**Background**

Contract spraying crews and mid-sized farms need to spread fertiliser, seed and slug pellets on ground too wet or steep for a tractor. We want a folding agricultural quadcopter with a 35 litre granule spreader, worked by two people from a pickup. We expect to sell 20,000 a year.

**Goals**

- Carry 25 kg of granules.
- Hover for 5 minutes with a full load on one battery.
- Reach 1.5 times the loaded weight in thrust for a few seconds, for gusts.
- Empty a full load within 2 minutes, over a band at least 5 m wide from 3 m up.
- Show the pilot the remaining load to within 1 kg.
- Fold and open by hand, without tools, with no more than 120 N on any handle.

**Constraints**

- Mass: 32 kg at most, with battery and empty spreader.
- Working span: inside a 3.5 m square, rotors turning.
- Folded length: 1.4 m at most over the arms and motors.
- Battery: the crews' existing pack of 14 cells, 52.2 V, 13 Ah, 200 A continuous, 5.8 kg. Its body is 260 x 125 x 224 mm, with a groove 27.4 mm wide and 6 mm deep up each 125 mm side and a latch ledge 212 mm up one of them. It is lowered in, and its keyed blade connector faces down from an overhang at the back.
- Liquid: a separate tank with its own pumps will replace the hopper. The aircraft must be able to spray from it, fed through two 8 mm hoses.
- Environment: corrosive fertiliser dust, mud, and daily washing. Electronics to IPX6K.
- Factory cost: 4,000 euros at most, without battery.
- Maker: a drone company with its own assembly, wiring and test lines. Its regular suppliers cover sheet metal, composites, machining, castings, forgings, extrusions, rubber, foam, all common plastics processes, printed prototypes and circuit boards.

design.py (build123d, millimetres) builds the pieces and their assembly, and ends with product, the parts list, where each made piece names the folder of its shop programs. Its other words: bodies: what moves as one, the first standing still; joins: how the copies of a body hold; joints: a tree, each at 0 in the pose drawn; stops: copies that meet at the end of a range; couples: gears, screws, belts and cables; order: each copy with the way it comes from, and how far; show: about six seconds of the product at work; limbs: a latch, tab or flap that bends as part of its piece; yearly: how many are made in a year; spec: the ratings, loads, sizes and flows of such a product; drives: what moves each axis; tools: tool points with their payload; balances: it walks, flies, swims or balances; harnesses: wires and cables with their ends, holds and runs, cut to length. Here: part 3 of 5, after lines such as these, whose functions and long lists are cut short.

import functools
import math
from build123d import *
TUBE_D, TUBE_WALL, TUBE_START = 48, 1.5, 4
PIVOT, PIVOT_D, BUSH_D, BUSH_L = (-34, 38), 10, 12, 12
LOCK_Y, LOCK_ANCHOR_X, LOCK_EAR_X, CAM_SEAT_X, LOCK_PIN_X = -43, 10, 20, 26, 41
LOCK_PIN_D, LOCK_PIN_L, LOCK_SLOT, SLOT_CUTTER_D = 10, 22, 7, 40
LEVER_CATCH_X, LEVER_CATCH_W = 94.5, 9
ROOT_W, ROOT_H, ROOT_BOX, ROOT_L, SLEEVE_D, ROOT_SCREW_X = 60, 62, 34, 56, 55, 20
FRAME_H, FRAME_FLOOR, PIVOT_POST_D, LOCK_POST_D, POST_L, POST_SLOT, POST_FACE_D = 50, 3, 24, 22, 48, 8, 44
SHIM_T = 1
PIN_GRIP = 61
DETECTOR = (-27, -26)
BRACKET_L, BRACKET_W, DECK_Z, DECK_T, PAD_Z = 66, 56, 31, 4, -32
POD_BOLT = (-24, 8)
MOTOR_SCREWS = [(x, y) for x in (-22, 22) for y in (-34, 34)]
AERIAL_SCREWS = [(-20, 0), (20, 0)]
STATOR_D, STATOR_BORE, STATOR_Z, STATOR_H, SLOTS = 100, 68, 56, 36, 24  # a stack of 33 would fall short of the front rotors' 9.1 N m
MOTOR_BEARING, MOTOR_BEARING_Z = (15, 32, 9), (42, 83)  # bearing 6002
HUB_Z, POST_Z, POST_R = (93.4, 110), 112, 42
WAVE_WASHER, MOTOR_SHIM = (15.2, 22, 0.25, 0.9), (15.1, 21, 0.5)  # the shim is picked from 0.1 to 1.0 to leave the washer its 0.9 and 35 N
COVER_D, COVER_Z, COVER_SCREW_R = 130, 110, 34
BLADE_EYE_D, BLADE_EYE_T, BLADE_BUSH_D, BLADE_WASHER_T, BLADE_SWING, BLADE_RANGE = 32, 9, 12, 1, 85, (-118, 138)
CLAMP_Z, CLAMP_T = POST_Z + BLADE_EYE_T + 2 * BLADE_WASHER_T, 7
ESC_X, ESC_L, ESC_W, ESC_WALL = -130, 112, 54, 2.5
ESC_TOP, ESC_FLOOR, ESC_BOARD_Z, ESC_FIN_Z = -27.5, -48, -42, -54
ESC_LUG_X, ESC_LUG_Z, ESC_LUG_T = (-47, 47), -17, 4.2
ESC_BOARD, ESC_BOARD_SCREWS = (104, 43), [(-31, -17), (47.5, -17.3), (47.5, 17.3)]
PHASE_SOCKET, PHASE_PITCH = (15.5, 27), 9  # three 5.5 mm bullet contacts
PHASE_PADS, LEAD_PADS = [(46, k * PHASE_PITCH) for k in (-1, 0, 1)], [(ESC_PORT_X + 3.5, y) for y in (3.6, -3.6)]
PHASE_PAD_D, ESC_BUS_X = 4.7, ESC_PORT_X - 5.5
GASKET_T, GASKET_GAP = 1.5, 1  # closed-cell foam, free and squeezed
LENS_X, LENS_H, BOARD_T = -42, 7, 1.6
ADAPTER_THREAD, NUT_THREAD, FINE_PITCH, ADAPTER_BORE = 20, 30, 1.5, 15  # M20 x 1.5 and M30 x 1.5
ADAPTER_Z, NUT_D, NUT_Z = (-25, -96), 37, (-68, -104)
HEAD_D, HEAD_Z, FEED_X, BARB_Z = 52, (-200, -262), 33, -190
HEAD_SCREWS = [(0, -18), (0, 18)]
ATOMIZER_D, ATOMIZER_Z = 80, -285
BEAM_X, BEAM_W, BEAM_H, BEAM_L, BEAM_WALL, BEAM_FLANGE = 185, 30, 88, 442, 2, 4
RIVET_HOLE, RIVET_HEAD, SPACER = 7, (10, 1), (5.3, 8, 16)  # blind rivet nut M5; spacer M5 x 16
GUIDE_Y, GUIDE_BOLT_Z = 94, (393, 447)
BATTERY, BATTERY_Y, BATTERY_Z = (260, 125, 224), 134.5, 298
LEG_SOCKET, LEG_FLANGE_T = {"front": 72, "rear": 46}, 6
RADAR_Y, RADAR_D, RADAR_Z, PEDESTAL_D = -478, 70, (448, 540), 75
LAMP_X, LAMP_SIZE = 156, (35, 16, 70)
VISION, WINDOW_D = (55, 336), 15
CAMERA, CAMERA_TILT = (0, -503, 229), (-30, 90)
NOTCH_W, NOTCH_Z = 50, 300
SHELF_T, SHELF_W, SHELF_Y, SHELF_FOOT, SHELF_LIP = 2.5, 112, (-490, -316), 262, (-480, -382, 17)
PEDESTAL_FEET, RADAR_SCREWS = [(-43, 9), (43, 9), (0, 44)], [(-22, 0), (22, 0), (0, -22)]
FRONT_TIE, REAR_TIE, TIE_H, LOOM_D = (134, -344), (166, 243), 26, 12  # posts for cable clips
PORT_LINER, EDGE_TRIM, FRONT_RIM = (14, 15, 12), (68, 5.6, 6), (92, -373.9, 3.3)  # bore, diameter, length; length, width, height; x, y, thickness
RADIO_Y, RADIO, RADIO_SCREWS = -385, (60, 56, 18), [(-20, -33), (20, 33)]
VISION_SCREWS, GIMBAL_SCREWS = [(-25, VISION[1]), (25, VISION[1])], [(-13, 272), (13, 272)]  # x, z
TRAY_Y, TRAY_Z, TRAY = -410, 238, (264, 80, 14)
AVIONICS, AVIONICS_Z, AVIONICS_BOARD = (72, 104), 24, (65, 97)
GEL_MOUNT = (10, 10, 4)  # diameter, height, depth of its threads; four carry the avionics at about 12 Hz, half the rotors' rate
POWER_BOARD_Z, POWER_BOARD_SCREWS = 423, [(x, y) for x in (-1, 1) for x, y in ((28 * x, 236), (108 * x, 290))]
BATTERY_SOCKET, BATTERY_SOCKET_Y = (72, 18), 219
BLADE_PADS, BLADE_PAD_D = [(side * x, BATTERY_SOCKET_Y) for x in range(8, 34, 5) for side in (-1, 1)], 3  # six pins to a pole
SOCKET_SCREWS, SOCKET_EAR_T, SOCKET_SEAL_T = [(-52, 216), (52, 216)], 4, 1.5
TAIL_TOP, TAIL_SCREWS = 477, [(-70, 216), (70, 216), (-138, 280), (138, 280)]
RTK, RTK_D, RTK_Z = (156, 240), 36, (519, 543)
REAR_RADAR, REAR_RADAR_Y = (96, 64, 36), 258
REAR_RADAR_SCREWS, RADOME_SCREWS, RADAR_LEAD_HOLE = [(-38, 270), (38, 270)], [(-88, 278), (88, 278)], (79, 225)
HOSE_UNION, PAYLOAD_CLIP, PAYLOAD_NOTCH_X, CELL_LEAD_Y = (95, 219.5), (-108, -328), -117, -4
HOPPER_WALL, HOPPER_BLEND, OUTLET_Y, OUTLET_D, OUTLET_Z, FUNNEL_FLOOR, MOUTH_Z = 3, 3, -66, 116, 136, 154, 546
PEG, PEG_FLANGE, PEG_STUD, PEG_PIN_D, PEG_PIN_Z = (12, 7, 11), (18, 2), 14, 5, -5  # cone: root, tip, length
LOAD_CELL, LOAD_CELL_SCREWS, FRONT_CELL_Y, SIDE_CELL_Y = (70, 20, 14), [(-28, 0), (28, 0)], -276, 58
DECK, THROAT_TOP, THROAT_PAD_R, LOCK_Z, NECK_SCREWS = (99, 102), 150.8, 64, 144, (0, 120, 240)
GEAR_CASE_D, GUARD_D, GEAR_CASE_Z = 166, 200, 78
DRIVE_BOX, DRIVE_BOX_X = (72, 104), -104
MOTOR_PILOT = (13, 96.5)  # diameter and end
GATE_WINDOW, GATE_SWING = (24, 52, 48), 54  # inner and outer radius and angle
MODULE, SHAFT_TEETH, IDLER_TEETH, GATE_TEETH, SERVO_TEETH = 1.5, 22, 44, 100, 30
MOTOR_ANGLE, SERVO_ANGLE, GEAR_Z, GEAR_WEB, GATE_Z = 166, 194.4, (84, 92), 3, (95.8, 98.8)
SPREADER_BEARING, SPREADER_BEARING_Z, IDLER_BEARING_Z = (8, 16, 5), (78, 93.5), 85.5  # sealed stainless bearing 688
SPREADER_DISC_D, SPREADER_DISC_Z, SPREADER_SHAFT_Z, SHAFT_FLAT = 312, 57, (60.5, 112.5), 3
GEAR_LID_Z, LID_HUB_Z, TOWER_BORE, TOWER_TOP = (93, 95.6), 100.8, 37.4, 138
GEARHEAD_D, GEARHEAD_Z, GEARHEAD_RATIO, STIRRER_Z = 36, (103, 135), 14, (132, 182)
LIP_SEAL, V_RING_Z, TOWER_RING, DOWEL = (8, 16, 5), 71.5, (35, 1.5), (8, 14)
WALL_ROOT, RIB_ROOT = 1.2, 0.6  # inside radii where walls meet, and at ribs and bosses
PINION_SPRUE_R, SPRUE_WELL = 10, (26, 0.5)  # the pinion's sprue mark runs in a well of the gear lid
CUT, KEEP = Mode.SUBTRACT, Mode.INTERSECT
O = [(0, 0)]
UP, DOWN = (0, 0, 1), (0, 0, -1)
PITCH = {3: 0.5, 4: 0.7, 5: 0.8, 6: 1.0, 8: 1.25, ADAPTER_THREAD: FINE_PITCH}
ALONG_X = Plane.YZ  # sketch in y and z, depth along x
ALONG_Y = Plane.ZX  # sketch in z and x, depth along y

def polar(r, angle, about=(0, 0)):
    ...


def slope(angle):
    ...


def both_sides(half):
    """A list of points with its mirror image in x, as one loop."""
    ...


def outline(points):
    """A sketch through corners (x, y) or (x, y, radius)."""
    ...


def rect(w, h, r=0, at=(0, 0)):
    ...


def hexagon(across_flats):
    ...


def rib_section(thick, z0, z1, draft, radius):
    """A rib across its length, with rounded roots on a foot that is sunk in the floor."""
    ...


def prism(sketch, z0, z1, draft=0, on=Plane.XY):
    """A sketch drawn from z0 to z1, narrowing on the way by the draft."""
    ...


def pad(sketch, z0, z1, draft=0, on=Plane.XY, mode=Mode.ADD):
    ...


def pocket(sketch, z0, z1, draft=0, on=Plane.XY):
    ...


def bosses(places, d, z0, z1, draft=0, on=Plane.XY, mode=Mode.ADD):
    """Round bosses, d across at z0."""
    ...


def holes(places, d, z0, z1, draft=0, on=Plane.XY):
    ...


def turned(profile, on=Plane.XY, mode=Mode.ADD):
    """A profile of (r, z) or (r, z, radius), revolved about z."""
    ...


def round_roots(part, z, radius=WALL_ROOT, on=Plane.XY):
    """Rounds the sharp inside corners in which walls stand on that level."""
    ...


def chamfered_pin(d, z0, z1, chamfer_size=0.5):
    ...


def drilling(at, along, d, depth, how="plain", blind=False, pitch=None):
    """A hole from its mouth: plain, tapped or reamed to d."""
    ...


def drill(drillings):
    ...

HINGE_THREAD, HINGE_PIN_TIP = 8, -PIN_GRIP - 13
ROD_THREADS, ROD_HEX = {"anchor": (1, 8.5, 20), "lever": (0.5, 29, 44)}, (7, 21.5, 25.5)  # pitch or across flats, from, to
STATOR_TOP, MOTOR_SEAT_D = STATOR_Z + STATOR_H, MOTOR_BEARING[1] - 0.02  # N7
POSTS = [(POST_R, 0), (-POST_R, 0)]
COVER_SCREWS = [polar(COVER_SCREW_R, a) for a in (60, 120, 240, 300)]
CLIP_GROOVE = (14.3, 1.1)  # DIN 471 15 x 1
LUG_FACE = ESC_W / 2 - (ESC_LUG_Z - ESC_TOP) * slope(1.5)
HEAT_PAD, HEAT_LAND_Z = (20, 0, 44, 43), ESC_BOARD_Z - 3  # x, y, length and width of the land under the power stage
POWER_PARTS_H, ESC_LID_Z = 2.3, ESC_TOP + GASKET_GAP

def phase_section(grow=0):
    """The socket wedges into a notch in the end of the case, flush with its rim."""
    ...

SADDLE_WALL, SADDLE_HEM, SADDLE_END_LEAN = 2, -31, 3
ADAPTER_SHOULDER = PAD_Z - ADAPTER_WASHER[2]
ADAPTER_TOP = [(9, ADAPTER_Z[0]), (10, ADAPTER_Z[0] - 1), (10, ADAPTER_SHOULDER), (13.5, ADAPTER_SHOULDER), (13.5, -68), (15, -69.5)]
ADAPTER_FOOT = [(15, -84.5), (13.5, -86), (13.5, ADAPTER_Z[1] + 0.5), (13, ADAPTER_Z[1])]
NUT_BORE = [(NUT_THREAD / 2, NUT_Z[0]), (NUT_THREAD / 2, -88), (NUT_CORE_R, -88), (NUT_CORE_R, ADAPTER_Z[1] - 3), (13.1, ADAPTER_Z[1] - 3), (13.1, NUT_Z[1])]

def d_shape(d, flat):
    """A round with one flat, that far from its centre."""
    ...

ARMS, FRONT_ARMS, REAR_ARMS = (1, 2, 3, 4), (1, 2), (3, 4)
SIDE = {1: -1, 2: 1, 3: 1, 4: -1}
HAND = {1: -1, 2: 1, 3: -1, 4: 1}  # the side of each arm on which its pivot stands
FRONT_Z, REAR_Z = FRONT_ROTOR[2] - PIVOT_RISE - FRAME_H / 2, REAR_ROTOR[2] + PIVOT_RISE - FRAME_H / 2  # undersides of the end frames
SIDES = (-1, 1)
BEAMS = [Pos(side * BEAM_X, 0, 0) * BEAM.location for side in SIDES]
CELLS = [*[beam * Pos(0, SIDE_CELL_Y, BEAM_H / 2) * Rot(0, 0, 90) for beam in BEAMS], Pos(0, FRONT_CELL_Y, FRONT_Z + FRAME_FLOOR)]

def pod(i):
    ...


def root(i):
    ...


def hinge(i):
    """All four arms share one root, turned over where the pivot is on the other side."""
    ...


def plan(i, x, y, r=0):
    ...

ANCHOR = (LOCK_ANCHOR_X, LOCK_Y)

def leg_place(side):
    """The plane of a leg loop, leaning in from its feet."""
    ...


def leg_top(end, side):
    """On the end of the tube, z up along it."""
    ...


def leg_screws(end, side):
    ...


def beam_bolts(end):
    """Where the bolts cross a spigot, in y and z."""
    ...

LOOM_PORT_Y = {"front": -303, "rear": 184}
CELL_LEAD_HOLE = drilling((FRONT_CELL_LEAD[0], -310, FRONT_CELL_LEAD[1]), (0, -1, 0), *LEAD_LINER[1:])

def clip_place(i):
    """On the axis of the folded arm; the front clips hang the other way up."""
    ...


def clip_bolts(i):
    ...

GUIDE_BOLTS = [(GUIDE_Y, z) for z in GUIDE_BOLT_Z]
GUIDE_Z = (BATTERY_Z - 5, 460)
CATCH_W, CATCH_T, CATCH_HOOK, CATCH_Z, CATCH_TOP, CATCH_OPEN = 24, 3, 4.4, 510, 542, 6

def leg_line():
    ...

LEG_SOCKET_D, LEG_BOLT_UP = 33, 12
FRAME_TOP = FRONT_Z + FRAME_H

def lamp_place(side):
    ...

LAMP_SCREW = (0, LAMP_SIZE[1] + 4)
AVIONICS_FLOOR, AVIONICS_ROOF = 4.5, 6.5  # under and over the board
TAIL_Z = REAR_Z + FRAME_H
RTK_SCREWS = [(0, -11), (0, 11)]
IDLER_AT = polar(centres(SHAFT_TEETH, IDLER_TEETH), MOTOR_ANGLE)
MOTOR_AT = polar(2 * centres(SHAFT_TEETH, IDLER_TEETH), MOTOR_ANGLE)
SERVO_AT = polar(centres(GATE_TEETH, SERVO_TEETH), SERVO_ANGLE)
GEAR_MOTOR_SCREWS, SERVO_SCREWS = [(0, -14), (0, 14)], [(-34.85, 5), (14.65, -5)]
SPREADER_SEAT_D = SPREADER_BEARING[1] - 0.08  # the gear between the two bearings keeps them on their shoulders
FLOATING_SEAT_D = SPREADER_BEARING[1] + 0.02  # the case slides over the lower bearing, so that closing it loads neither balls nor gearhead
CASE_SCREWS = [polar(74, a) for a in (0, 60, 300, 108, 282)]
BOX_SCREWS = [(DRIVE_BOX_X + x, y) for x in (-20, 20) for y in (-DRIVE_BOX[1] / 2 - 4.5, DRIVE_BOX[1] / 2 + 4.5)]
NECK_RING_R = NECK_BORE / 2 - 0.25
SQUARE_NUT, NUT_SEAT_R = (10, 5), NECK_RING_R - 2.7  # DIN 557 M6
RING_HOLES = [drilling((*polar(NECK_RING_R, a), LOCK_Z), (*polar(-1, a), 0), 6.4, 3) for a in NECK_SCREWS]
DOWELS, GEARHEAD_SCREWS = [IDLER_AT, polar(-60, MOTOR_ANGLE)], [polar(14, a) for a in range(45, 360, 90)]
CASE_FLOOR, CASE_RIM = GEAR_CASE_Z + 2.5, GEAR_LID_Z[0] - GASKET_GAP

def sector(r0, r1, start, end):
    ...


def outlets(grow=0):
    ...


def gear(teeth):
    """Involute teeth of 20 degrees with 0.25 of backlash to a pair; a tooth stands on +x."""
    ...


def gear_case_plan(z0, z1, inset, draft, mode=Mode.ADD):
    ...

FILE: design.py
def make_gear_case():
    z, floor, rim, lid = GEAR_CASE_Z, CASE_FLOOR, CASE_RIM, GEAR_LID_Z[0]
    with BuildPart() as part:
        bosses(O, GUARD_D, z, floor, 3)
        gear_case_plan(z, rim, -0.3, 1)
        gear_case_plan(rim, floor, 2.3, 1, CUT)
        for low, high, z0, z1, mode in ((2.6, 2.2, floor, rim, Mode.ADD), (0.7, 0.3, z, rim + 0.2, CUT)):
            for foot, mouth in zip(outlets(low), outlets(high)):
                loft([Pos(0, 0, z0) * foot, Pos(0, 0, z1) * mouth], ruled=True, mode=mode)
        bosses(O, 21, floor, z + SPREADER_BEARING[2], 2)
        round_roots(part, floor)
        bosses(CASE_SCREWS + BOX_SCREWS, 7, floor, lid, 0.7)
        round_roots(part, floor, RIB_ROOT)
        bosses(O, 21, z, z - 2, 2)
        holes(O, FLOATING_SEAT_D, z, z + SPREADER_BEARING[2])
        holes(O, FLOATING_SEAT_D + 1, z + SPREADER_BEARING[2], z + SPREADER_BEARING[2] - 1, 40)
        holes(O, 12.5, z, z - 2)
        bosses([MOTOR_AT], 11, floor, z + SPREADER_BEARING[2] - 0.4, 2)  # keeps the motor's gear on its shaft
        holes([MOTOR_AT], 7, z + SPREADER_BEARING[2], floor, 2)
        bosses(DOWELS, 14, floor, IDLER_BEARING_Z, 18)
        holes(DOWELS, DOWEL[0] - 0.08, floor, IDLER_BEARING_Z)
        holes(CASE_SCREWS + BOX_SCREWS, 2.45, lid, floor, 0.5)
    return part.part


def make_gear_gasket():
    with BuildPart() as part:
        gear_case_plan(0, GASKET_T, 0, 0)
        for at, teeth in ((O[0], SHAFT_TEETH), (IDLER_AT, IDLER_TEETH), (MOTOR_AT, SHAFT_TEETH)):
            holes([at], MODULE * (teeth + 3), 0, GASKET_T)
        for outlet in outlets(0.3):
            pocket(outlet, 0, GASKET_T)
        holes(CASE_SCREWS + BOX_SCREWS, 7, 0, GASKET_T)
        holes(DOWELS[1:], 14, 0, GASKET_T)
    return part.part


def make_gear_lid():
    """Shuts the gears off from the granules and floors the gate's windows. Fines leave the gate's room by the gaps in its rim"""
    (under, top), (_, seat), deck = GEAR_LID_Z, SPREADER_BEARING_Z, DECK[0]
    hub, shoulder, groove = TOWER_BORE / 2 - 0.18, seat + SPREADER_BEARING[2], TOWER_RING[0] / 2
    with BuildPart() as part:
        gear_case_plan(under, deck, 0, 1)
        gear_case_plan(deck, top, 2.3, 1, CUT)
        for angle in (30, 85, 265, 330):
            pocket(Rot(0, 0, angle) * rect(12, 24, at=(GEAR_CASE_D / 2, 0)), deck, top, 3)
        turned([(6.25, under), (hub, under), (hub, LID_HUB_Z), (groove, LID_HUB_Z), (groove, GEARHEAD_Z[0] - 0.2), (groove - 2, GEARHEAD_Z[0] - 0.2),
                (groove - 2.1, LID_HUB_Z), (6.25, LID_HUB_Z)])
        turned([(10.4, under), (16.3, under), (16.1, shoulder), (10.6, shoulder)], mode=CUT)
        holes(O, SPREADER_SEAT_D, under, shoulder)
        holes(O, 12.5, under, LID_HUB_Z)
        for outlet in outlets(0.3):
            pocket(outlet, under, top)
        holes([SERVO_AT], SPRUE_WELL[0], top, top - SPRUE_WELL[1], 45)
        bosses([MOTOR_AT], 18, top, deck, 2)
        holes([MOTOR_AT], MOTOR_PILOT[0] + 0.1, top, deck)
        holes([MOTOR_AT], 11.8, under, top)
        bosses(DOWELS, 12.4, under, IDLER_BEARING_Z + SPREADER_BEARING[2] + 0.1, 18)
        holes(DOWELS, DOWEL[0] + 0.04, IDLER_BEARING_Z, CASE_FLOOR + DOWEL[1] + 0.1)
        bosses(CASE_SCREWS + BOX_SCREWS, 7, top, deck, 2)
        holes(CASE_SCREWS + BOX_SCREWS, 3.5, deck, under, 0.6)
    return part.part


def neck_ring_moulding():
    """Hangs in the hopper's neck by its flange. Knob and screws run into its captive nuts and clamp the neck between it and the spreader"""
    r, low, flange = NECK_RING_R, OUTLET_Z, FUNNEL_FLOOR + HOPPER_WALL
    with BuildPart() as part:
        turned([(r - 0.1, low), (r + 0.12, flange, WALL_ROOT), (r + 7.4, flange), (r + 7.35, flange + 2.5), (r - 2.3, flange + 2.5, 2), (r - 2.6, low)])
        for angle in NECK_SCREWS:
            pad(Rot(0, 0, angle) * rect(8.6, 14.6, 1, (NUT_SEAT_R - 3.2, 0)), low, LOCK_Z + 7, 1)
            pocket(Rot(0, 0, angle) * rect(SQUARE_NUT[1] + 0.5, SQUARE_NUT[0] + 0.5, at=(NUT_SEAT_R - SQUARE_NUT[1] / 2 - 0.05, 0)), flange + 2.5, LOCK_Z - SQUARE_NUT[0] / 2, 0.55)
    return part.part


def make_neck_ring():
    with BuildPart() as part:
        add(neck_ring_moulding())
        drill(RING_HOLES)
    return part.part


SOCKET_AT = (DRIVE_BOX_X - DRIVE_BOX[0] / 2 + 32 * slope(1), -3, DECK[1] + 32)

def make_drive_cover():
    (w, d), low, top = DRIVE_BOX, DECK[1], THROAT_TOP - 1
    with BuildPart() as part:
        pad(rect(w, d, 7, (DRIVE_BOX_X, 0)), low, top, 1)
        fillet(part.edges().group_by(Axis.Z)[-1], 3)
        pad(rect(w - 18, d + 19, 4, (DRIVE_BOX_X, 0)), low, low + 2.5, 2)
        pocket(rect(w - 4.4, d - 4.4, 5, (DRIVE_BOX_X, 0)), low, top - 2.2, 1)
        for z in (low + 2.5, top - 2.2):
            round_roots(part, z)
        holes(BOX_SCREWS, 3.4, low, low + 2.5)
        holes([SOCKET_AT[1:]], 12.2, SOCKET_AT[0] - 2, SOCKET_AT[0] + 4, on=ALONG_X)  # M12 panel socket
    return part.part


def make_hopper_gate():
    with BuildPart() as part:
        pad(gear(GATE_TEETH), *GATE_Z)
        pad(sector(20, 80, SERVO_ANGLE - GATE_SWING - 9, SERVO_ANGLE + 9), *GATE_Z, mode=KEEP)
        bosses(O, 2 * GATE_WINDOW[1] + 12, *GATE_Z)
        holes(O, TOWER_BORE + 0.3, *GATE_Z)
        for outlet in outlets():
            pocket(outlet, *GATE_Z)
    return part.part


def gear_wheel(teeth, low, high, hub_d):
    """Teeth and rim, with a web in the middle."""
    pad(gear(teeth), low, high)
    rim_r, middle = MODULE * (teeth / 2 - 3.25), (low + high) / 2
    for z, web in ((low, middle - GEAR_WEB / 2), (high, middle + GEAR_WEB / 2)):
        turned([(hub_d / 2, z), (rim_r, z), (rim_r - 0.2, web), (hub_d / 2 + 0.2, web)], mode=CUT)


SHAFT_BORE = d_shape(SPREADER_BEARING[0] - 0.08, SHAFT_FLAT - 0.02)  # pressed on
HUB_BORE = d_shape(SPREADER_BEARING[0] + 0.42, SHAFT_FLAT + 0.21)  # at its mouth


def make_drive_gear():
    foot = SPREADER_BEARING_Z[0] + SPREADER_BEARING[2] + 0.05  # room for the gate's scar
    with BuildPart() as part:
        gear_wheel(SHAFT_TEETH, *GEAR_Z, 14)
        turned([(0, foot), (5.3, foot), (6.5, GEAR_Z[0]), (6.5, GEAR_Z[1]), (5.3, SPREADER_BEARING_Z[1]), (0, SPREADER_BEARING_Z[1])])
        pocket(SHAFT_BORE, 80, 100)
    return part.part


def make_idler_gear():
    with BuildPart() as part:
        gear_wheel(IDLER_TEETH, *GEAR_Z, 22)
        holes(O, SPREADER_SEAT_D, GEAR_Z[0], IDLER_BEARING_Z + SPREADER_BEARING[2])
        holes(O, 13.6, *GEAR_Z)
    return part.part


PINION_SCREW_Z, SPLINE_Z = GATE_Z[0] + 1.7, GATE_Z[1]


def spline(grow=0):
    """The 25 teeth of a standard servo's output."""
    return outline([polar(2.95 - 0.3 * (k % 2) + grow, 7.2 * k) for k in range(50)])


def make_gate_pinion():
    with BuildPart() as part:
        pad(gear(SERVO_TEETH), *GATE_Z)
        bosses(O, 12, GATE_Z[1], DECK[1] - 0.2, 2)
        pocket(spline(0.02), SPLINE_Z, DECK[1])
        holes(O, 3.2, *GATE_Z)
        holes(O, 6.4, GATE_Z[0], PINION_SCREW_Z)
    return part.part


SHAFT_BLANK = chamfered_pin(SPREADER_BEARING[0], *SPREADER_SHAFT_Z)
SHAFT_HOLES = [drilling((0, 0, SPREADER_SHAFT_Z[0]), UP, 3, 8, "tapped", blind=True)]


def make_spreader_shaft():
    with BuildPart() as part:
        turned(SHAFT_BLANK)
        pocket(rect(4, 10, at=(SHAFT_FLAT + 2, 0)), *SPREADER_SHAFT_Z)
        drill(SHAFT_HOLES)
    return part.part


def make_spreader_disc():
    z, r, hub = SPREADER_DISC_Z, SPREADER_DISC_D / 2, SPREADER_BEARING_Z[0]
    with BuildPart() as part:
        for angle in range(0, 360, 60):
            add(Rot(0, 0, angle) * prism(rib_section(3.2, z + 3, hub, 1, WALL_ROOT), 6, r, on=ALONG_X))
        turned([(0, z), (r - 1.9, z), (r - 2.1, z + 6.4), (GUARD_D / 2, hub - 4), (12, hub - 4), (10, V_RING_Z - 1), (0, V_RING_Z - 1)], mode=KEEP)
        turned([(0, z), (r, z), (r - 0.1, z + 3), (7.6, z + 3, RIB_ROOT), (7.2, V_RING_Z), (5.4, V_RING_Z), (5.3, hub), (0, hub)])
        turned([(3.5, z), (7, z), (6.8, z - 10), (3.7, z - 10)])  # shroud of the screw
        pocket(HUB_BORE, hub, z + 3, 0.65)
        holes(O, 3.4, z, z + 3)
    return part.part


STIRRER_HUB = (GEARHEAD_Z[1] + 7.5, GEARHEAD_Z[1] + 24)


def make_stirrer():
    """Turns at 71 rpm and reaches up into the funnel. Its cap sheds the granules from tower and seal"""
    (low, top), (foot, crown) = STIRRER_Z, STIRRER_HUB
    with BuildPart() as part:
        pad(rect(78, 4.6, 1.5), low, top + 1, 0.7)
        pad(outline(both_sides([(40, low), (40, top), (32, top), (27, 150, 5)])), -3, 3, on=Plane.XZ, mode=KEEP)
        turned([(0, low), (24.4, low), (24.1, foot, 2), (7.5, foot + 5), (7.2, crown), (0, crown)])
        turned([(0, low), (21.9, low), (21.7, foot - 2, 1), (11, foot + 1.2), (7, foot + 2), (6.6, foot), (0, foot)], mode=CUT)
        pocket(HUB_BORE, foot, crown - 3, 0.7)
        holes(O, 3.4, foot, crown)
    return part.part


# ---------------------------------------------------------------- Standard parts
HEADS = {"ISO7380": {3: (5.7, 1.65, 2), 4: (7.6, 2.2, 2.5), 5: (9.5, 2.75, 3), 6: (10.5, 3.3, 4), 8: (14, 4.4, 5)},
         "ISO4762": {5: (8.5, 5, 4)}, "TAPPING": {2.9: (5.5, 2.4, 2)}}  # diameter, height, key
NUTS = {3: (5.5, 2.4, 4), 4: (7, 3.2, 5), 5: (8, 4.7, 6.2), 6: (10, 5.2, 7), 8: (13, 6.8, 9.2), 12: (15, 3, 3)}  # across flats, hexagon, overall
WASHERS = {6: (6.4, 12, 1.6), 8: (8.4, 16, 1.6)}  # ISO 7089


@functools.cache
def make_screw(designation):
    standard, size = designation.split()
    d, length = map(float, size.lstrip("M").split("x"))
    head_d, height, key = HEADS[standard][d]
    r = head_d / 2
    crown = [(r, height - 0.4), (r - 0.4, height)] if standard == "ISO4762" else [(r, height / 5), (0.85 * r, 0.6 * height), (0.5 * r, height)]
    with BuildPart() as part:
        turned([(0, -length), (0.38 * d, -length), (d / 2, 0.12 * d - length), (d / 2, 0), (r, 0), *crown, (0, height)])
        pocket(hexagon(key), height, height / 3)
    return part.part


@functools.cache
def make_nut(d):
    across_flats, body, height = NUTS[d]
    with BuildPart() as part:
        pad(hexagon(across_flats), 0, body)
        bosses(O, 0.92 * across_flats, 0, height)
        holes(O, d, 0, height)
    return part.part


def make_square_nut():
    side, height = SQUARE_NUT
    with BuildPart() as part:
        pad(rect(side, side), 0, height)
        holes(O, 6, 0, height)
    return part.part


def make_ring(bore, d, height, z=0):
    """A bush, a washer or the ring of a bearing."""
    with BuildPart() as part:
        bosses(O, d, z, z + height)
        holes(O, bore, z, z + height)
    return part.part


def make_pin(d, z0, z1):
    with BuildPart() as part:
        turned(chamfered_pin(d, z0, z1, d / 10))
    return part.part


def make_disc(d, z0, z1):
    with BuildPart() as part:
        bosses(O, d, z0, z1)
    return part.part


def make_rivet_nut():
    head_d, head_t = RIVET_HEAD
    with BuildPart() as part:
        turned([(2.5, -12), (2.5, -6.5), (2.8, -6.5), (2.8, head_t), (head_d / 2, head_t), (head_d / 2, 0), (RIVET_HOLE / 2, 0), (RIVET_HOLE / 2, -12)])
    return part.part


def make_edge_trim():
    """A rubber channel for the rim that cables cross."""
    length, w, h = EDGE_TRIM
    with BuildPart() as part:
        pad(rect(w, h, 1, (0, 1.2 - h / 2)), -length / 2, length / 2, on=ALONG_X)
        pocket(rect(length, FRONT_RIM[2]), 0, -h)
    return part.part


def make_o_ring(bore, cord):
    with BuildPart() as part:
        Torus((bore + cord) / 2, cord / 2)
    return part.part


def make_v_ring():
    """Stretched onto the disc's hub; its lip presses on the underside of the gear case."""
    z, lip = V_RING_Z, GEAR_CASE_Z - 1.5
    with BuildPart() as part:
        turned([(5, z), (8.3, z), (8.3, z + 2.4), (6.4, z + 2.4), (8.6, lip - 0.4), (8.3, lip), (7.6, lip), (5, z + 2.8)])
    return part.part


def make_circlip():
    with BuildPart() as part:
        bosses([(-0.3, 0)], 18, 0, -1)
        pad(rect(5, 7, 1, (8.3, 0)), 0, -1)
        holes(O, CLIP_GROOVE[0], 0, -1)
        holes([(9, 2), (9, -2)], 1.7, 0, -1)
        pocket(rect(8, 0.8, at=(9, 0)), 0, -1)
    return part.part


def make_grommet(hole, panel):
    r = hole / 2
    with BuildPart() as part:
        turned([(r - 1.5, -1.5), (r + 2, -1.5, 1), (r + 2, 0), (r, 0), (r, panel), (r + 2, panel), (r + 2, panel + 1.5, 1), (r - 1.5, panel + 1.5)])
    return part.part


PAYLOAD_CABLE_D, CLIP_TAB = 5.4, 2.4


def clip_eye(d):
    return -d / 2 - 6.3, 0, d / 2 + 1.2


def make_p_clip(d):
    x, _, z = clip_eye(d)
    with BuildPart() as part:
        pad(rect(5 - x, 9.5, 1, ((5 + x) / 2, 0)), 0, CLIP_TAB)
        bosses([(z, x)], d + 2.2, -4.75, 4.75, on=ALONG_Y)
        holes([(z, x)], d, -5, 5, on=ALONG_Y)
        holes(O, 4.3, 0, CLIP_TAB)
    return part.part


def make_detent_pin():
    """From its shoulder, with a sprung ball past the grip and a pull ring."""
    r, grip = PEG_PIN_D / 2, LOAD_CELL[1]
    with BuildPart() as part:
        turned([(0, 10), (r, 10, 0.8), (r, 2), (4, 2), (4, 0), (r, 0), (r, -grip - 5.2), (r - 0.8, -grip - 6), (0, -grip - 6)])
        with Locations((r - 0.55, 0, -grip - 1)):
            Sphere(1)
        with Locations(Pos(10.25, 0, 7.3)):
            Torus(10.25, 0.75)
    return part.part


def make_wave_washer():
    bore, d, thick, height = WAVE_WASHER
    wave = (height - thick) / 2
    rims = [Edge.make_spline([(*polar(size / 2, a), wave + polar(wave, 3 * a)[0]) for a in range(0, 360, 10)], periodic=True) for size in (bore, d)]
    with BuildPart() as part:
        add(Solid.extrude(Face.make_surface_from_curves(*rims), (0, 0, thick)))
    return part.part


def make_star_knob():
    with BuildPart() as part:
        turned([(0, -16), (3, -16), (3, 0), (6, 0), (6, 12), (16, 12, 1), (16, 25, 3), (0, 25)])
        holes([polar(18, a * 360 / 7) for a in range(7)], 9.6, 0, 25)
    return part.part


# ---------------------------------------------------------------- Bought units
MAGNET_BORE, TOOTH_R = STATOR_D + 1, (38, 48)


def make_stator():
    with BuildPart() as part:
        add(make_ring(STATOR_BORE + 0.06, STATOR_D, STATOR_H, STATOR_Z))  # bonded to its seat
        add([prism(Rot(0, 0, (k + 0.5) * 360 / SLOTS) * rect(4, 2, at=(STATOR_D / 2, 0)), STATOR_Z, STATOR_TOP) for k in range(SLOTS)], mode=CUT)
    return part.part


def make_winding():
    """The heads of the coils at one end of the stator."""
    inner, outer = TOOTH_R
    with BuildPart() as part:
        add(make_ring(2 * inner - 1, 2 * inner + 4, 1))
        add([prism(Rot(0, 0, k * 360 / SLOTS) * rect(outer - inner, 8.6, at=((inner + outer) / 2, 0)), 0, 4, 14) for k in range(SLOTS)])
    return part.part


def make_thermal_pad():
    """As the transistors and shunts press into it."""
    x, y, length, w = HEAT_PAD
    with BuildPart() as part:
        pad(rect(length - 0.5, w - 0.5, 2, (x, y)), HEAT_LAND_Z, ESC_BOARD_Z)
        pocket(rect(length - 3, w - 4, at=(x, y)), ESC_BOARD_Z - POWER_PARTS_H + 0.1, ESC_BOARD_Z)
    return part.part


def make_gel_mount():
    d, h, depth = GEL_MOUNT
    with BuildPart() as part:
        bosses(O, d, 0, h)
        holes(O, 3, 0, depth)
        holes(O, 3, h, h - depth)
    return part.part


DETECTOR_LEAD = (4.5, 0, 10)


def make_arm_detector():
    with BuildPart() as part:
        pad(rect(11, 8, 1, (1.5, 0)), 0, 2)
        pad(rect(2.5, 8, at=(5.75, 0)), 2, 5)
        pad(rect(20, 8, at=(DETECTOR_LEAD[0] + 10, 0)), 5, 14)
        holes(O, 3.2, 0, 2)
    return part.part


def make_link_aerial():
    with BuildPart() as part:
        pad(rect(50, 24, 11), PAD_Z, PAD_Z - 3)
        turned([(0, PAD_Z), (9, PAD_Z), (8, -60, 3), (5.5, -68), (5, -157, 3), (0, -157)])
        holes(AERIAL_SCREWS, 4.5, PAD_Z, PAD_Z - 3)
    return part.part


SPRAY_MOTOR_Z = (HEAD_Z[0] - 2.5, HEAD_Z[1] + 4)


def make_atomizer_motor():
    with BuildPart() as part:
        bosses(O, 41, *SPRAY_MOTOR_Z)
        holes(O, 6.05, SPRAY_MOTOR_Z[1], SPRAY_MOTOR_Z[1] + 20)
        holes(HEAD_SCREWS, 3, SPRAY_MOTOR_Z[0], SPRAY_MOTOR_Z[0] - 7)
    return part.part


def make_output_shaft(d, flat, tip, face, tapped=0):
    """The shaft of a motor that points down, with its flat outside the case."""
    with BuildPart() as part:
        pad(d_shape(d, flat), tip, face)
        bosses(O, d, face, face + 20)
        if tapped:
            holes(O, tapped, tip, tip + 8)
    return part.part


def make_nose_radar():
    r, (low, top) = RADAR_D / 2, RADAR_Z
    with BuildPart() as part:
        turned([(0, low), (r, low), (r - 2, top, 4), (0, top)])
        holes(RADAR_SCREWS, 4, low, low + 9)
    return part.part


def make_rear_radar():
    w, d, h = REAR_RADAR
    with BuildPart() as part:
        pad(rect(w, d, 6, (0, REAR_RADAR_Y)), REAR_Z, REAR_Z - h, 2)
        holes(REAR_RADAR_SCREWS, 4, REAR_Z, REAR_Z - 9)
    return part.part


def make_radio():
    w, d, h = RADIO
    with BuildPart() as part:
        pad(rect(w, d, 3), 0, h)
        for x in range(-24, 25, 6):
            pocket(rect(3, d, at=(x, 0)), h, h - 3)
        for x, y in RADIO_SCREWS:
            pad(rect(10, 14, 3, (x, y - math.copysign(2, y))), 0, 3)
        holes(RADIO_SCREWS, 3.4, 0, 3)
    return part.part


APRON_Y = SHELF_Y[0]


def make_vision_module():
    x, z = VISION
    with BuildPart() as part:
        pad(rect(26, 2 * x + 20, 6, (z, 0)), APRON_Y, APRON_Y - 14, on=ALONG_Y)
        bosses([(z, x), (z, -x)], 13, APRON_Y - 14, APRON_Y - 20, on=ALONG_Y)
        holes([p[::-1] for p in VISION_SCREWS], 3, APRON_Y, APRON_Y - 7, on=ALONG_Y)
    return part.part


CAMERA_W = 36


def make_gimbal():
    _, y, z = CAMERA
    half = NOTCH_W / 2 - 0.5
    with BuildPart() as part:
        pad(outline([(APRON_Y, NOTCH_Z - 1), (y - 19, NOTCH_Z - 1, 3), (y - 19, 268, 6), (y - 11, 252, 6), (y - 11, z - 12, 11), (APRON_Y, z - 12, 11)]),
            -half, half, on=ALONG_X)
        pocket(rect(CAMERA_W + 1, 60, at=(0, y)), z - 20, z + 25)
        holes([(y, z)], 8.05, 2 - half, half - 2, on=ALONG_X)
        holes([p[::-1] for p in GIMBAL_SCREWS], 3, APRON_Y, APRON_Y - 7, on=ALONG_Y)
    return part.part


def make_camera():
    with BuildPart() as part:
        pad(rect(30, 30, 8), -CAMERA_W / 2, CAMERA_W / 2, on=ALONG_X)
        bosses(O, 8, 2.55 - NOTCH_W / 2, NOTCH_W / 2 - 2.55, on=ALONG_X)
        bosses(O, 17, -14, -21, on=ALONG_Y)
        holes(O, 13, -21, -19.5, 30, ALONG_Y)
    return part.part


LAMP_PROUD, LAMP_LEDS, LED_D = 3, (21, 56), 13


def make_lamp():
    w, d, h = LAMP_SIZE
    with BuildPart() as part:
        pad(rect(h, w - 0.4, 5, (h / 2, 0)), -LAMP_PROUD, d - LAMP_PROUD, on=ALONG_Y)
        pad(rect(10, 16, 3, (0, LAMP_SCREW[1] - 3)), 0, 2.5)
        holes([LAMP_SCREW], 3.4, 0, 2.5)
        holes([(z, 0) for z in LAMP_LEDS], 22, -LAMP_PROUD, 2 - LAMP_PROUD, 60, ALONG_Y)
    return part.part


BATTERY_HEAD_Z, BLADES_Z, SOCKET_BLADES = TAIL_TOP + 3, TAIL_TOP + 25, (60, 6)


def make_battery():
    w, d, h = BATTERY
    top, back = BATTERY_Z + h, BATTERY_Y + d / 2
    with BuildPart() as part:
        pad(rect(w, d, 6, (0, BATTERY_Y)), BATTERY_Z, top)
        pad(rect(150, 60, 8, (0, back + 12)), BATTERY_HEAD_Z, top)
        chamfer(part.edges().group_by(Axis.Z)[-1], 3)
        pad(outline(both_sides([(85, top), (68, top + 36, 12)])), -BATTERY_Y - 11, -BATTERY_Y + 11, on=Plane.XZ)
        pocket(outline(both_sides([(64, top), (55, top + 24, 8)])), -BATTERY_Y - 11, -BATTERY_Y + 11, on=Plane.XZ)
        for side in (1, -1):
            pocket(rect(12, 27.4, at=(side * w / 2, GUIDE_Y)), BATTERY_Z, GUIDE_Z[1])
        for x in range(-100, 101, 20):
            pocket(rect(8, 6, at=(x, back)), BATTERY_Z + 12, BATTERY_Z + 105)
        pocket(rect(SOCKET_BLADES[0] + 2, SOCKET_BLADES[1] + 2, at=(0, BATTERY_SOCKET_Y)), BATTERY_HEAD_Z, BLADES_Z + 2)
        pocket(rect(12, CATCH_W + 2, at=(w / 2, GUIDE_Y)), CATCH_Z - 0.3, top)
        bosses([(0, back + 15)], 16, top, top + 1.5)
    return part.part


def make_battery_socket():
    """Screwed to the frame by its ears. Its blades are pointed, and the battery's contacts float 1 mm round them."""
    blades = rect(*SOCKET_BLADES, at=(0, BATTERY_SOCKET_Y))
    with BuildPart() as part:
        pad(rect(*BATTERY_SOCKET, 3, (0, BATTERY_SOCKET_Y)), POWER_BOARD_Z + BOARD_T, TAIL_TOP + SOCKET_SEAL_T)
        pad(rect(2 * SOCKET_SCREWS[1][0] + 12, 12, 5, (0, SOCKET_SCREWS[1][1])), TAIL_Z, TAIL_Z + SOCKET_EAR_T)
        holes(SOCKET_SCREWS, 4.5, TAIL_Z, TAIL_Z + SOCKET_EAR_T)
        pad(blades, TAIL_TOP, BLADES_Z - 4)
        pad(blades, BLADES_Z - 4, BLADES_Z, 25)
        bosses(BLADE_PADS, BLADE_PAD_D - 0.2, POWER_BOARD_Z - 2, POWER_BOARD_Z + BOARD_T)
    return part.part


PHASE_MOUTH = (ESC_L / 2 + 1, 0, -35.5)


def make_phase_socket():
    with BuildPart() as part:
        pad(phase_section(), PHASE_MOUTH[0] - PHASE_SOCKET[0], PHASE_MOUTH[0], on=ALONG_X)
        bosses(PHASE_PADS, PHASE_PAD_D - 0.2, ESC_BOARD_Z - 1, ESC_BOARD_Z + BOARD_T)
    return part.part


def make_load_cell():
    length, w, h = LOAD_CELL
    with BuildPart() as part:
        pad(rect(length, w, 2), 0, h - 4)
        pocket(rect(length - 28, w), 0, 1.5)
        pad(rect(40, w, 2), h - 4, h)
        turned([(0, h), (PEG[0] / 2 + 0.3, h), (PEG[1] / 2 + 0.2, h - PEG[2] - 0.4), (0, h - PEG[2] - 0.4)], mode=CUT)
        holes([(h + PEG_PIN_Z, 0)], PEG_PIN_D + 0.1, -w, w, on=ALONG_Y)
        holes(LOAD_CELL_SCREWS, 4.3, 0, h)
    return part.part


UNION_MOUTH = (11, 0, 9)


def make_hose_union():
    with BuildPart() as part:
        pad(hexagon(15), 0, 3)
        bosses(O, 12, -14, 15)
        bosses([UNION_MOUTH[1:]], 11, 0, UNION_MOUTH[0], on=ALONG_X)
        holes(O, 6, -14, 12.5)
        holes([UNION_MOUTH[1:]], 5.5, 0, UNION_MOUTH[0], on=ALONG_X)
    return part.part


GEAR_MOTOR_D, SERVO_EAR_Z = 42, DECK[1] + 7.5


def make_gear_motor():
    with BuildPart() as part:
        bosses(O, GEAR_MOTOR_D, DECK[1], DECK[1] + 44)
        bosses(O, *MOTOR_PILOT, DECK[1])
        holes(O, 8.05, MOTOR_PILOT[1], DECK[0] + 20)
        holes(GEAR_MOTOR_SCREWS, 3, DECK[1], DECK[1] + 7)
    return part.part


SUN_Z = (GEARHEAD_Z[0] + 0.5, SPREADER_SHAFT_Z[1] + 3)


def make_gearhead():
    with BuildPart() as part:
        bosses(O, GEARHEAD_D, *GEARHEAD_Z)
        holes(O, 14.1, GEARHEAD_Z[0], SUN_Z[1] + 0.05)
        holes(O, LIP_SEAL[0] + 0.05, *GEARHEAD_Z)
        holes(GEARHEAD_SCREWS, 3, GEARHEAD_Z[1], GEARHEAD_Z[1] - 7)
    return part.part


def make_gearhead_input():
    with BuildPart() as part:
        bosses(O, 14, *SUN_Z)
        pocket(d_shape(SPREADER_BEARING[0] + 0.04, SHAFT_FLAT + 0.02), SUN_Z[0], SPREADER_SHAFT_Z[1])
    return part.part


def make_gearhead_output():
    foot, tip = STIRRER_HUB[0], STIRRER_HUB[1] - 3
    with BuildPart() as part:
        bosses(O, LIP_SEAL[0], SUN_Z[1] + 0.05, foot)
        pad(d_shape(LIP_SEAL[0], SHAFT_FLAT), foot, tip)
        holes(O, 3, tip, tip - 8)
    return part.part


def make_servo():
    middle = (-10.1, 0)
    with BuildPart() as part:
        pad(rect(40.4, 20, 1.5, middle), DECK[1], DECK[1] + 38)
        pad(rect(55, 18, 1.5, middle), SERVO_EAR_Z, SERVO_EAR_Z + 2.5)
        holes(SERVO_SCREWS, 3.4, SERVO_EAR_Z, SERVO_EAR_Z + 2.5)
        holes(O, 6.05, DECK[1], DECK[1] + 20)
    return part.part


def make_servo_shaft():
    with BuildPart() as part:
        pad(spline(), SPLINE_Z, DECK[1])
        bosses(O, 6, DECK[1], DECK[1] + 20)
        holes(O, 3, SPLINE_Z, SPLINE_Z + 6)
    return part.part


PLUG_END = 42


def make_payload_socket():
    with BuildPart() as part:
        pad(hexagon(15), 0, 3)
        bosses(O, 12, -9, 12)
    return part.part


def make_payload_plug():
    with BuildPart() as part:
        turned([(6, 3), (7.5, 3), (7.5, 15), (6.8, 15), (6.8, 30, 3), (4.2, PLUG_END), (0, PLUG_END), (0, 12), (6, 12)])
    return part.part


def make_rtk_aerial():
    with BuildPart() as part:
        turned([(0, 0), (RTK_D / 2, 0), (RTK_D / 2 - 0.5, RTK_Z[1] - RTK_Z[0], 4), (0, RTK_Z[1] - RTK_Z[0])])
        holes(RTK_SCREWS, 3, 0, 7)
    return part.part


# ---------------------------------------------------------------- Where the copies stand
HERE = [Location()]
OVER, TO_X, TO_Y = Rot(180, 0, 0), Rot(0, 90, 0), Rot(-90, 0, 0)  # turn a part's z down, to +x and to +y


def on(frames, *places):
    return [frame * place for frame in frames for place in places]


def level(points, z, turn=Location()):
    return [Pos(x, y, z) * turn for x, y in points]


def across(points, x, inward=False):
    """On both sides at that x, for points in y and z."""
    return [Pos(side * x, y, z) * Rot(0, side * (-90 if inward else 90), 0) for side in SIDES for y, z in points]


def mouths(drillings):
    return [Plane(hole["at"], z_dir=-hole["along"]).location for hole in drillings]


def leg_bolt(end, side, toward):
    z = LEG_BOLT_UP - LEG_SOCKET[end]
    return leg_top(end, side).location * Pos(0, toward * (LEG_SOCKET_D / 2 - (23 - z) * slope(0.7)), z) * Rot(-90 * toward, 0, 0)


def feet(end):
    if end == "front":
        shin = leg_line()[2]
        place = Plane(shin @ 0.16, x_dir=shin % 0, z_dir=UP).location
    else:
        place = Pos(leg_line()[-2].arc_center) * Rot(0, 0, -12)
    return on([leg_place(side) for side in SIDES], place, place * OVER)


PODS, HINGES = [pod(i) for i in ARMS], [hinge(i) for i in ARMS]
PINS = [hinge(i) * Pos(*PIVOT) * Rot(90 - 90 * HAND[i], 0, 0) for i in ARMS]  # z up along each pivot
ROTORS = [Pos(place.position) for place in PODS]
BLADES = [Rot(0, 0, turn) * Pos(POST_R, 0, POST_Z + BLADE_WASHER_T + BLADE_EYE_T / 2) for turn in (0, 180)]
ESCS, SPRAYS = on(PODS, Pos(ESC_X, 0, 0)), PODS[2:]
LEGS = [("front", -1), ("front", 1), ("rear", 1), ("rear", -1)]
UNIONS = [Pos(SIDE[i] * HOSE_UNION[0], HOSE_UNION[1], REAR_Z + FRAME_FLOOR) * Rot(0, 0, 90 - 90 * SIDE[i]) for i in REAR_ARMS]
LAMPS, TRAYS, PEDESTALS = [lamp_place(side) for side in SIDES], [Pos(0, TRAY_Y, TRAY_Z)], [Pos(0, RADAR_Y, 0)]
SPREADERS, SHAFTS = [Pos(0, OUTLET_Y, 0)], [Pos(0, OUTLET_Y, 0) * Rot(0, 0, MOTOR_ANGLE)]
MOTOR_SHAFTS = on(SPREADERS, Pos(*MOTOR_AT) * Rot(0, 0, MOTOR_ANGLE))
SERVO_SHAFTS = on(SPREADERS, Pos(*SERVO_AT) * Rot(0, 0, SERVO_ANGLE + 180 / SERVO_TEETH))
SOCKETS = on(SPREADERS, Pos(*SOCKET_AT) * Rot(0, -89, 0))
P_CLIPS = level([PAYLOAD_CLIP], FRONT_Z, OVER)
LOOM_CLIPS = [Pos(side * x, y, z + TIE_H + layer * CLIP_TAB) * Rot(0, 0, turn) * OVER for side, (x, y), z, layer, turn in (
    *[(side, FRONT_TIE, FRONT_Z, 1, -90) for side in SIDES], *[(SIDE[i], FRONT_TIE, FRONT_Z, 2, 90) for i in FRONT_ARMS],
    *[(SIDE[i], REAR_TIE, REAR_Z, 1, 90 - 20 * SIDE[i]) for i in REAR_ARMS])]
AVIONICS_LID_Z = AVIONICS_Z + AVIONICS_FLOOR + BOARD_T
BEAM_BOLTS, BEAM_OUT, BEAM_IN = beam_bolts("front") + beam_bolts("rear"), BEAM_X + BEAM_W / 2, BEAM_X - BEAM_W / 2
SPACERS = [place for end in ("front", "rear") for place in across(beam_bolts(end)[1::2], BEAM_X - SPACER[2] / 2)]
LINERS = [Pos(side * BEAM_X, LOOM_PORT_Y[end], z + FRAME_H / 2) * turn * Pos(0, 0, 2.5)
          for end, z, turn in (("front", FRONT_Z, TO_Y * OVER), ("rear", REAR_Z, TO_Y)) for side in SIDES]

ALUMINIUM, DIE_CAST, STAINLESS, NYLON, ACETAL = "aluminium 6061-T6", "aluminium A380", "stainless steel 304", "PA6-GF30", "acetal (POM)"
BLACK, COATED, DARK, GREY, WHITE = "black plastic", "black paint", "#3a3c40 plastic", "#8f949c plastic", "#dfe3e8 plastic"
ANODISED = "black anodised"
WETTED = {"finish": "stainless steel", "material": "stainless steel"}  # fasteners that fertiliser touches


def made(material, finish, places, folder=None, **words):
    return {"folder": folder, "material": material, "finish": finish, **words}, places


def bought(name, places, finish=None, grams=None, **words):
    return {"bought": name, **({"finish": finish} if finish else {}), **({"grams": grams} if grams else {}), **words}, places


def thread(d, start, end, male=False, pitch=None):
    return {"male": male, "d": d, "pitch": pitch or PITCH[d], "from": list(start), "to": list(end)}


def tapped(d, points, z0, z1):
    return [thread(d, (x, y, z0), (x, y, z1)) for x, y in points]


def pin_thread(end):
    return [thread(6, (-LOCK_PIN_D / 2, 0, 0), (LOCK_PIN_D / 2, 0, 0), pitch=ROD_THREADS[end][0])]


def rivet_nuts(places):
    return bought("blind rivet nut M5, flat head, sheet 0.5-3, steel", places, "zinc steel", 2, material="zinc steel", threads=tapped(5, O, -6.5, -12))


def in_apron(points):
    return [thread(3, (x, APRON_Y, z), (x, APRON_Y - 7, z)) for x, z in points]


ROTOR_MOTOR = "frameless outrunner 100 x 36, 48 rpm/V, 52 V 4000 W peak"
SPRAY_MOTOR, GIMBAL = "sealed brushless motor 41 with driver, 52 V 40 W", "FPV camera with coaxial video output and direct-drive tilt motor, 12 V 3 W"
GEAR_MOTOR, SERVO = "brushless planetary gear motor 42 with driver, 52 V 170 W, 1000 rpm", "waterproof servo 40 x 20 with 60 V regulator, 1.5 Nm"
PAYLOAD_SOCKET, UNION = "M12 panel socket, 4 pins, with nut", "bulkhead elbow for 8 mm hose, with nut"
SPRING_PIN = "slotted spring pin ISO 13337 3 x 16, light duty"
GEARHEAD = "planetary gearbox 36, 14:1, 3 Nm"
SEALANT, VENT_MEMBRANE = "two-part polyurethane potting compound", "self-adhesive waterproof vent 19"
# Screws in tapped metal, the lock rods and the rod adapters are set with medium thread locker; through bolts have nylon-insert nuts.
PIECES = {
    # Frame and landing gear
    "Front frame": made(DIE_CAST, COATED, HERE),
    "Rear frame": made(DIE_CAST, COATED, HERE),
    "Right side tube": made(ALUMINIUM, ANODISED, BEAMS[:1]),
    "Left side tube": made(ALUMINIUM, ANODISED, BEAMS[1:]),
    "Frame spacer": bought("aluminium spacer 5.3 x 8 x 16", SPACERS, "aluminium", 1.2, material="aluminium"),
    "Frame bolt": bought("ISO7380 M5x40", across(BEAM_BOLTS, BEAM_OUT)),
    "Frame nut": bought("ISO7040 M5", across(BEAM_BOLTS, BEAM_IN, True)),
    "Arm clip": made("TPU", BLACK, [clip_place(i) for i in ARMS]),
    "Clip bolt": bought("ISO7380 M5x16", across(clip_bolts(2) + clip_bolts(3), BEAM_OUT + 4)),

    "Clip nut": rivet_nuts(across(clip_bolts(2) + clip_bolts(3), BEAM_OUT)),
    "Battery guide": made(NYLON, BLACK, [Pos(0, GUIDE_Y, 0) * Rot(0, 0, 180)]),
    "Latch guide": made(NYLON, BLACK, [Pos(0, GUIDE_Y, 0)]),
    "Guide bolt": bought("ISO7380 M5x16", across(GUIDE_BOLTS, BEAM_IN - 4, True)),
    "Guide nut": rivet_nuts(across(GUIDE_BOLTS, BEAM_IN, True)),
    **{f"Leg bracket M{i}": made(DIE_CAST, COATED, [leg_top(*leg).location], f"leg_bracket_{i}") for i, leg in zip(ARMS, LEGS)},
    "Bracket screw": bought("ISO7380 M5x10", [place for end, side in LEGS
                                              for place in level(leg_screws(end, side), (FRONT_Z if end == "front" else REAR_Z) + FRAME_FLOOR)]),
    "Leg loop": made(ALUMINIUM, COATED, [leg_place(side) for side in SIDES]),
    "Leg bolt": bought("ISO7380 M5x40", [leg_bolt(*leg, -1) for leg in LEGS]),
    "Leg nut": bought("ISO7040 M5", [leg_bolt(*leg, 1) for leg in LEGS]),
    "Front foot": made("rubber EPDM", "black rubber", feet("front")),
    "Rear foot": made("rubber EPDM", "black rubber", feet("rear")),
    "Load cell": bought("bridge load cell 30 kg, 70 x 20, with cross-drilled seat", CELLS, "aluminium", 45, material="aluminium"),
    "Side cell screw": bought("ISO7380 M4x16", on(CELLS[:2], *level(LOAD_CELL_SCREWS, LOAD_CELL[2] - 4)), **WETTED),
    "Front cell screw": bought("ISO7380 M4x20", on(CELLS[2:], *level(LOAD_CELL_SCREWS, LOAD_CELL[2] - 4)), **WETTED),
    "Front cell nut": bought("ISO10511 M4", on(CELLS[2:], *level(LOAD_CELL_SCREWS, -FRAME_FLOOR, OVER)), **WETTED),
    "Grommet": bought("rubber grommet for a 10 mm hole, 4 mm panel", on(BEAMS, Pos(0, CELL_LEAD_Y, BEAM_H / 2 - BEAM_FLANGE)), "black rubber", 0.5,
                      material="rubber EPDM"),
    "Port liner": bought("nylon sleeve 14 x 15 x 12", LINERS, "white plastic", 0.3, material="PA6"),
    "Lead liner": bought("nylon sleeve 8 x 9 x 7", on(mouths([CELL_LEAD_HOLE]), OVER), "white plastic", 0.1, material="PA6"),
    "Edge trim": bought("rubber edge trim for a 3 mm edge", level(both_sides([FRONT_RIM[:2]]), FRAME_TOP), "black rubber", 1.5, material="rubber EPDM"),
    # Hinges and locks
    "Pivot bush": bought("wrapped PTFE bush 10 x 12 x 12", on(PINS, Pos(0, 0, POST_L / 2 - BUSH_L), OVER * Pos(0, 0, POST_L / 2 - BUSH_L)), "bronze", 3.2,
                         material="bronze"),
    "Arm root": made(DIE_CAST, COATED, HINGES),
    "Left arm tube": made(ALUMINIUM, ANODISED, [root(2), root(3)]),
    "Right arm tube": made(ALUMINIUM, ANODISED, [root(1), root(4)]),
    "Root screw": bought("ISO7380 M5x8", on(HINGES, *[turn * Pos(ROOT_SCREW_X, 0, ROOT_H / 2 - 0.28) for turn in (HERE[0], OVER)])),
    "Hinge shim": made(STAINLESS, "stainless steel", on(HINGES, Pos(0, 0, POST_L / 2), Pos(0, 0, -POST_L / 2 - SHIM_T))),
    "Hinge pin": made("stainless steel 420", "stainless steel", on(PINS, Pos(0, 0, PIN_GRIP / 2 + 0.05)),
                      threads=[thread(HINGE_THREAD, (0, 0, -PIN_GRIP), (0, 0, HINGE_PIN_TIP), True)]),
    "Hinge washer": bought("ISO7089 M8", on(PINS, OVER * Pos(0, 0, PIN_GRIP / 2 + 0.06))),
    "Hinge nut": bought("ISO7040 M8", on(PINS, OVER * Pos(0, 0, PIN_GRIP / 2 + 0.06 + WASHERS[HINGE_THREAD][2]))),
    "Anchor pin": made(STAINLESS, "stainless steel", on(HINGES, Pos(*ANCHOR)), threads=pin_thread("anchor")),
    "Lever pin": made(STAINLESS, "stainless steel", on(HINGES, Pos(LOCK_PIN_X, LOCK_Y)), threads=pin_thread("lever")),
    "Lock rod": made(STAINLESS, "stainless steel", on(HINGES, Pos(0, LOCK_Y) * TO_X * Rot(0, 0, 30)),
                     threads=[thread(6, (0, 0, start), (0, 0, end), True, pitch) for pitch, start, end in ROD_THREADS.values()]),
    "Lock lever": made(DIE_CAST, COATED, on(HINGES, Pos(LOCK_PIN_X, LOCK_Y))),
    "Cam seat": made("PEEK", BLACK, HINGES),  # a sliding grade
    "Lever catch": made("TPU", BLACK, on(HINGES, Pos(LEVER_CATCH_X, 0, 0))),
    "Arm detector": bought("potted proximity sensor, 3.3 V", [Pos(*plan(i, *DETECTOR)[:2], (FRONT_Z if i in FRONT_ARMS else REAR_Z) + FRAME_FLOOR + 3)
                                                              * Rot(root(i).orientation) for i in ARMS], BLACK, 8),
    # Motors and rotors
    "Motor bracket": made(ALUMINIUM, ANODISED, PODS, threads=[thread(ADAPTER_THREAD, (0, 0, PAD_Z), (0, 0, -TUBE_D / 2))]),
    "Pod guard": made("foam", DARK, PODS),
    "Pod bolt": bought("ISO4762 M5x65", on(PODS, Pos(POD_BOLT[0], BRACKET_W / 2, POD_BOLT[1]) * TO_Y)),
    "Pod nut": bought("ISO7040 M5", on(PODS, Pos(POD_BOLT[0], -BRACKET_W / 2, POD_BOLT[1]) * TO_Y * OVER)),
    "Motor base": made(DIE_CAST, "aluminium", PODS),
    "Motor screw": bought("ISO4762 M5x16", on(PODS, *level(MOTOR_SCREWS, DECK_Z - DECK_T, OVER))),
    "Stator": bought(ROTOR_MOTOR, PODS, "steel", 905, material="electrical steel"),
    "Winding": bought(ROTOR_MOTOR, on(PODS, Pos(0, 0, STATOR_TOP), Pos(0, 0, STATOR_Z) * OVER), "copper", 55, material="copper"),
    "Magnet ring": bought(ROTOR_MOTOR, ROTORS, "nickel", 175, material="neodymium"),
    "Motor bearing": bought("BEARING 6002", on(PODS, Pos(0, 0, MOTOR_BEARING_Z[1]), Pos(0, 0, MOTOR_BEARING_Z[0] + MOTOR_BEARING[2]) * OVER)),
    "Motor shaft": made("stainless steel 303", "stainless steel", ROTORS),
    "Circlip": bought("shaft circlip DIN 471 15 x 1", on(ROTORS, Pos(0, 0, MOTOR_BEARING_Z[0])), "blackened steel", 0.7, material="spring steel", flexible=True),
    "Wave washer": bought("wave spring washer 15 x 22 x 0.25, for 15 mm shaft, 35 N", on(ROTORS, Pos(0, 0, HUB_Z[0] - WAVE_WASHER[3])), "bright steel", 0.39,
                          material="spring steel", flexible=True),
    "Motor shim": bought("shim ring DIN 988 15 x 21 x 0.5", on(ROTORS, Pos(0, 0, MOTOR_BEARING_Z[1] + MOTOR_BEARING[2])), "steel", 0.7, material="steel"),
    "Motor bell": made(DIE_CAST, COATED, ROTORS),
    "Rotor can": made("mild steel S235", "nickel", ROTORS),
    "Motor cover": made(NYLON, BLACK, ROTORS),
    "Cover screw": bought("ISO7380 M3x8", on(ROTORS, *level(COVER_SCREWS, COVER_Z))),
    "Blade bush": bought("steel spacer 8.2 x 12 x 11", on(ROTORS, *level(POSTS, POST_Z)), "stainless steel", 5, material="stainless steel"),
    "Lower blade washer": bought("PTFE washer 12.2 x 20 x 1", on(ROTORS, *level(POSTS, POST_Z)), "white plastic", 0.4, material="PTFE"),
    "Upper blade washer": bought("PTFE washer 12.2 x 20 x 1", on(ROTORS, *level(POSTS, CLAMP_Z - BLADE_WASHER_T)), "white plastic", 0.4, material="PTFE"),
    "Blade CCW": made("PPS-GF40", BLACK, on(ROTORS[0::2], *BLADES)),
    "Blade CW": made("PPS-GF40", BLACK, on(ROTORS[1::2], *BLADES)),
    "Blade clamp": made(DIE_CAST, COATED, on(ROTORS, Pos(0, 0, CLAMP_Z))),
    "Blade bolt": bought("ISO7380 M8x30", on(ROTORS, *level(POSTS, CLAMP_Z + CLAMP_T))),
    # Speed controllers, aerials and atomizers
    "ESC case": made(DIE_CAST, "dark grey paint", ESCS),
    "ESC lid": made(NYLON, DARK, ESCS),
    "ESC gasket": made("foam", "black rubber", on(ESCS, Pos(0, 0, ESC_LID_Z - GASKET_T)), flexible=True),
    "Port seal": bought(SEALANT, ESCS, "black rubber", 1, material="polyurethane"),
    "ESC saddle": made(NYLON, DARK, ESCS),
    "Saddle screw": bought("ISO7380 M3x6", on(ESCS, *[Pos(x, side * (LUG_FACE + SADDLE_WALL + 0.04), ESC_LUG_Z) * Rot(-90 * side, 0, 0)
                                                      for x in ESC_LUG_X for side in SIDES])),
    "Thermal pad": bought("soft thermal gap pad, 6 W/mK", ESCS, "grey rubber", 6, material="silicone"),
    "ESC board": made("FR4", "green", on(ESCS, Pos(0, 0, ESC_BOARD_Z))),
    "ESC board screw": bought("ISO7380 M3x6", on(ESCS, *level(ESC_BOARD_SCREWS, ESC_BOARD_Z + BOARD_T))),
    "Phase socket": bought("sealed board socket for three 5.5 mm bullets, 100 A", ESCS, BLACK, 18),
    "Red lens": made("PC", "#e0302a plastic", on(ESCS[:2], Pos(LENS_X, 0, ESC_FLOOR)), "arm_lens"),
    "Green lens": made("PC", "#22c850 plastic", on(ESCS[2:], Pos(LENS_X, 0, ESC_FLOOR)), "arm_lens"),
    "Link aerial": bought("dipole aerial 2.4 and 5.8 GHz, flanged", PODS[:2], BLACK, 35),
    "Aerial screw": bought("ISO7380 M4x10", on(PODS[:2], *level(AERIAL_SCREWS, PAD_Z - 3, OVER))),
    "Rod adapter": made(ALUMINIUM, ANODISED, SPRAYS, threads=[thread(ADAPTER_THREAD, (0, 0, ADAPTER_Z[0]), (0, 0, PAD_Z), True),
                                                            thread(NUT_THREAD, (0, 0, ADAPTER_TOP[-1][1]), (0, 0, ADAPTER_FOOT[0][1]), True, FINE_PITCH)]),
    "Adapter washer": bought("support ring DIN 988 20 x 28 x 2", on(SPRAYS, Pos(0, 0, ADAPTER_SHOULDER)), "blackened steel", 4.6, material="steel"),
    "Rod nut": made(ALUMINIUM, ANODISED, SPRAYS, threads=[thread(NUT_THREAD, (0, 0, NUT_Z[0]), (0, 0, NUT_BORE[1][1]), pitch=FINE_PITCH)]),
    "Spray rod": made(NYLON, BLACK, SPRAYS),
    "Atomizer head": made(NYLON, BLACK, SPRAYS),
    "Atomizer motor": bought(SPRAY_MOTOR, SPRAYS, "aluminium", 200, threads=tapped(3, HEAD_SCREWS, SPRAY_MOTOR_Z[0], SPRAY_MOTOR_Z[0] - 7)),
    "Atomizer shaft": bought(SPRAY_MOTOR, SPRAYS, "stainless steel", 9, threads=tapped(3, O, ATOMIZER_Z + 2, ATOMIZER_Z + 10)),
    "Head screw": bought("ISO7380 M3x8", on(SPRAYS, *level(HEAD_SCREWS, HEAD_Z[0]))),
    "Feed cover": made(NYLON, BLACK, SPRAYS),
    "Atomizer disc": made(ACETAL, BLACK, SPRAYS),
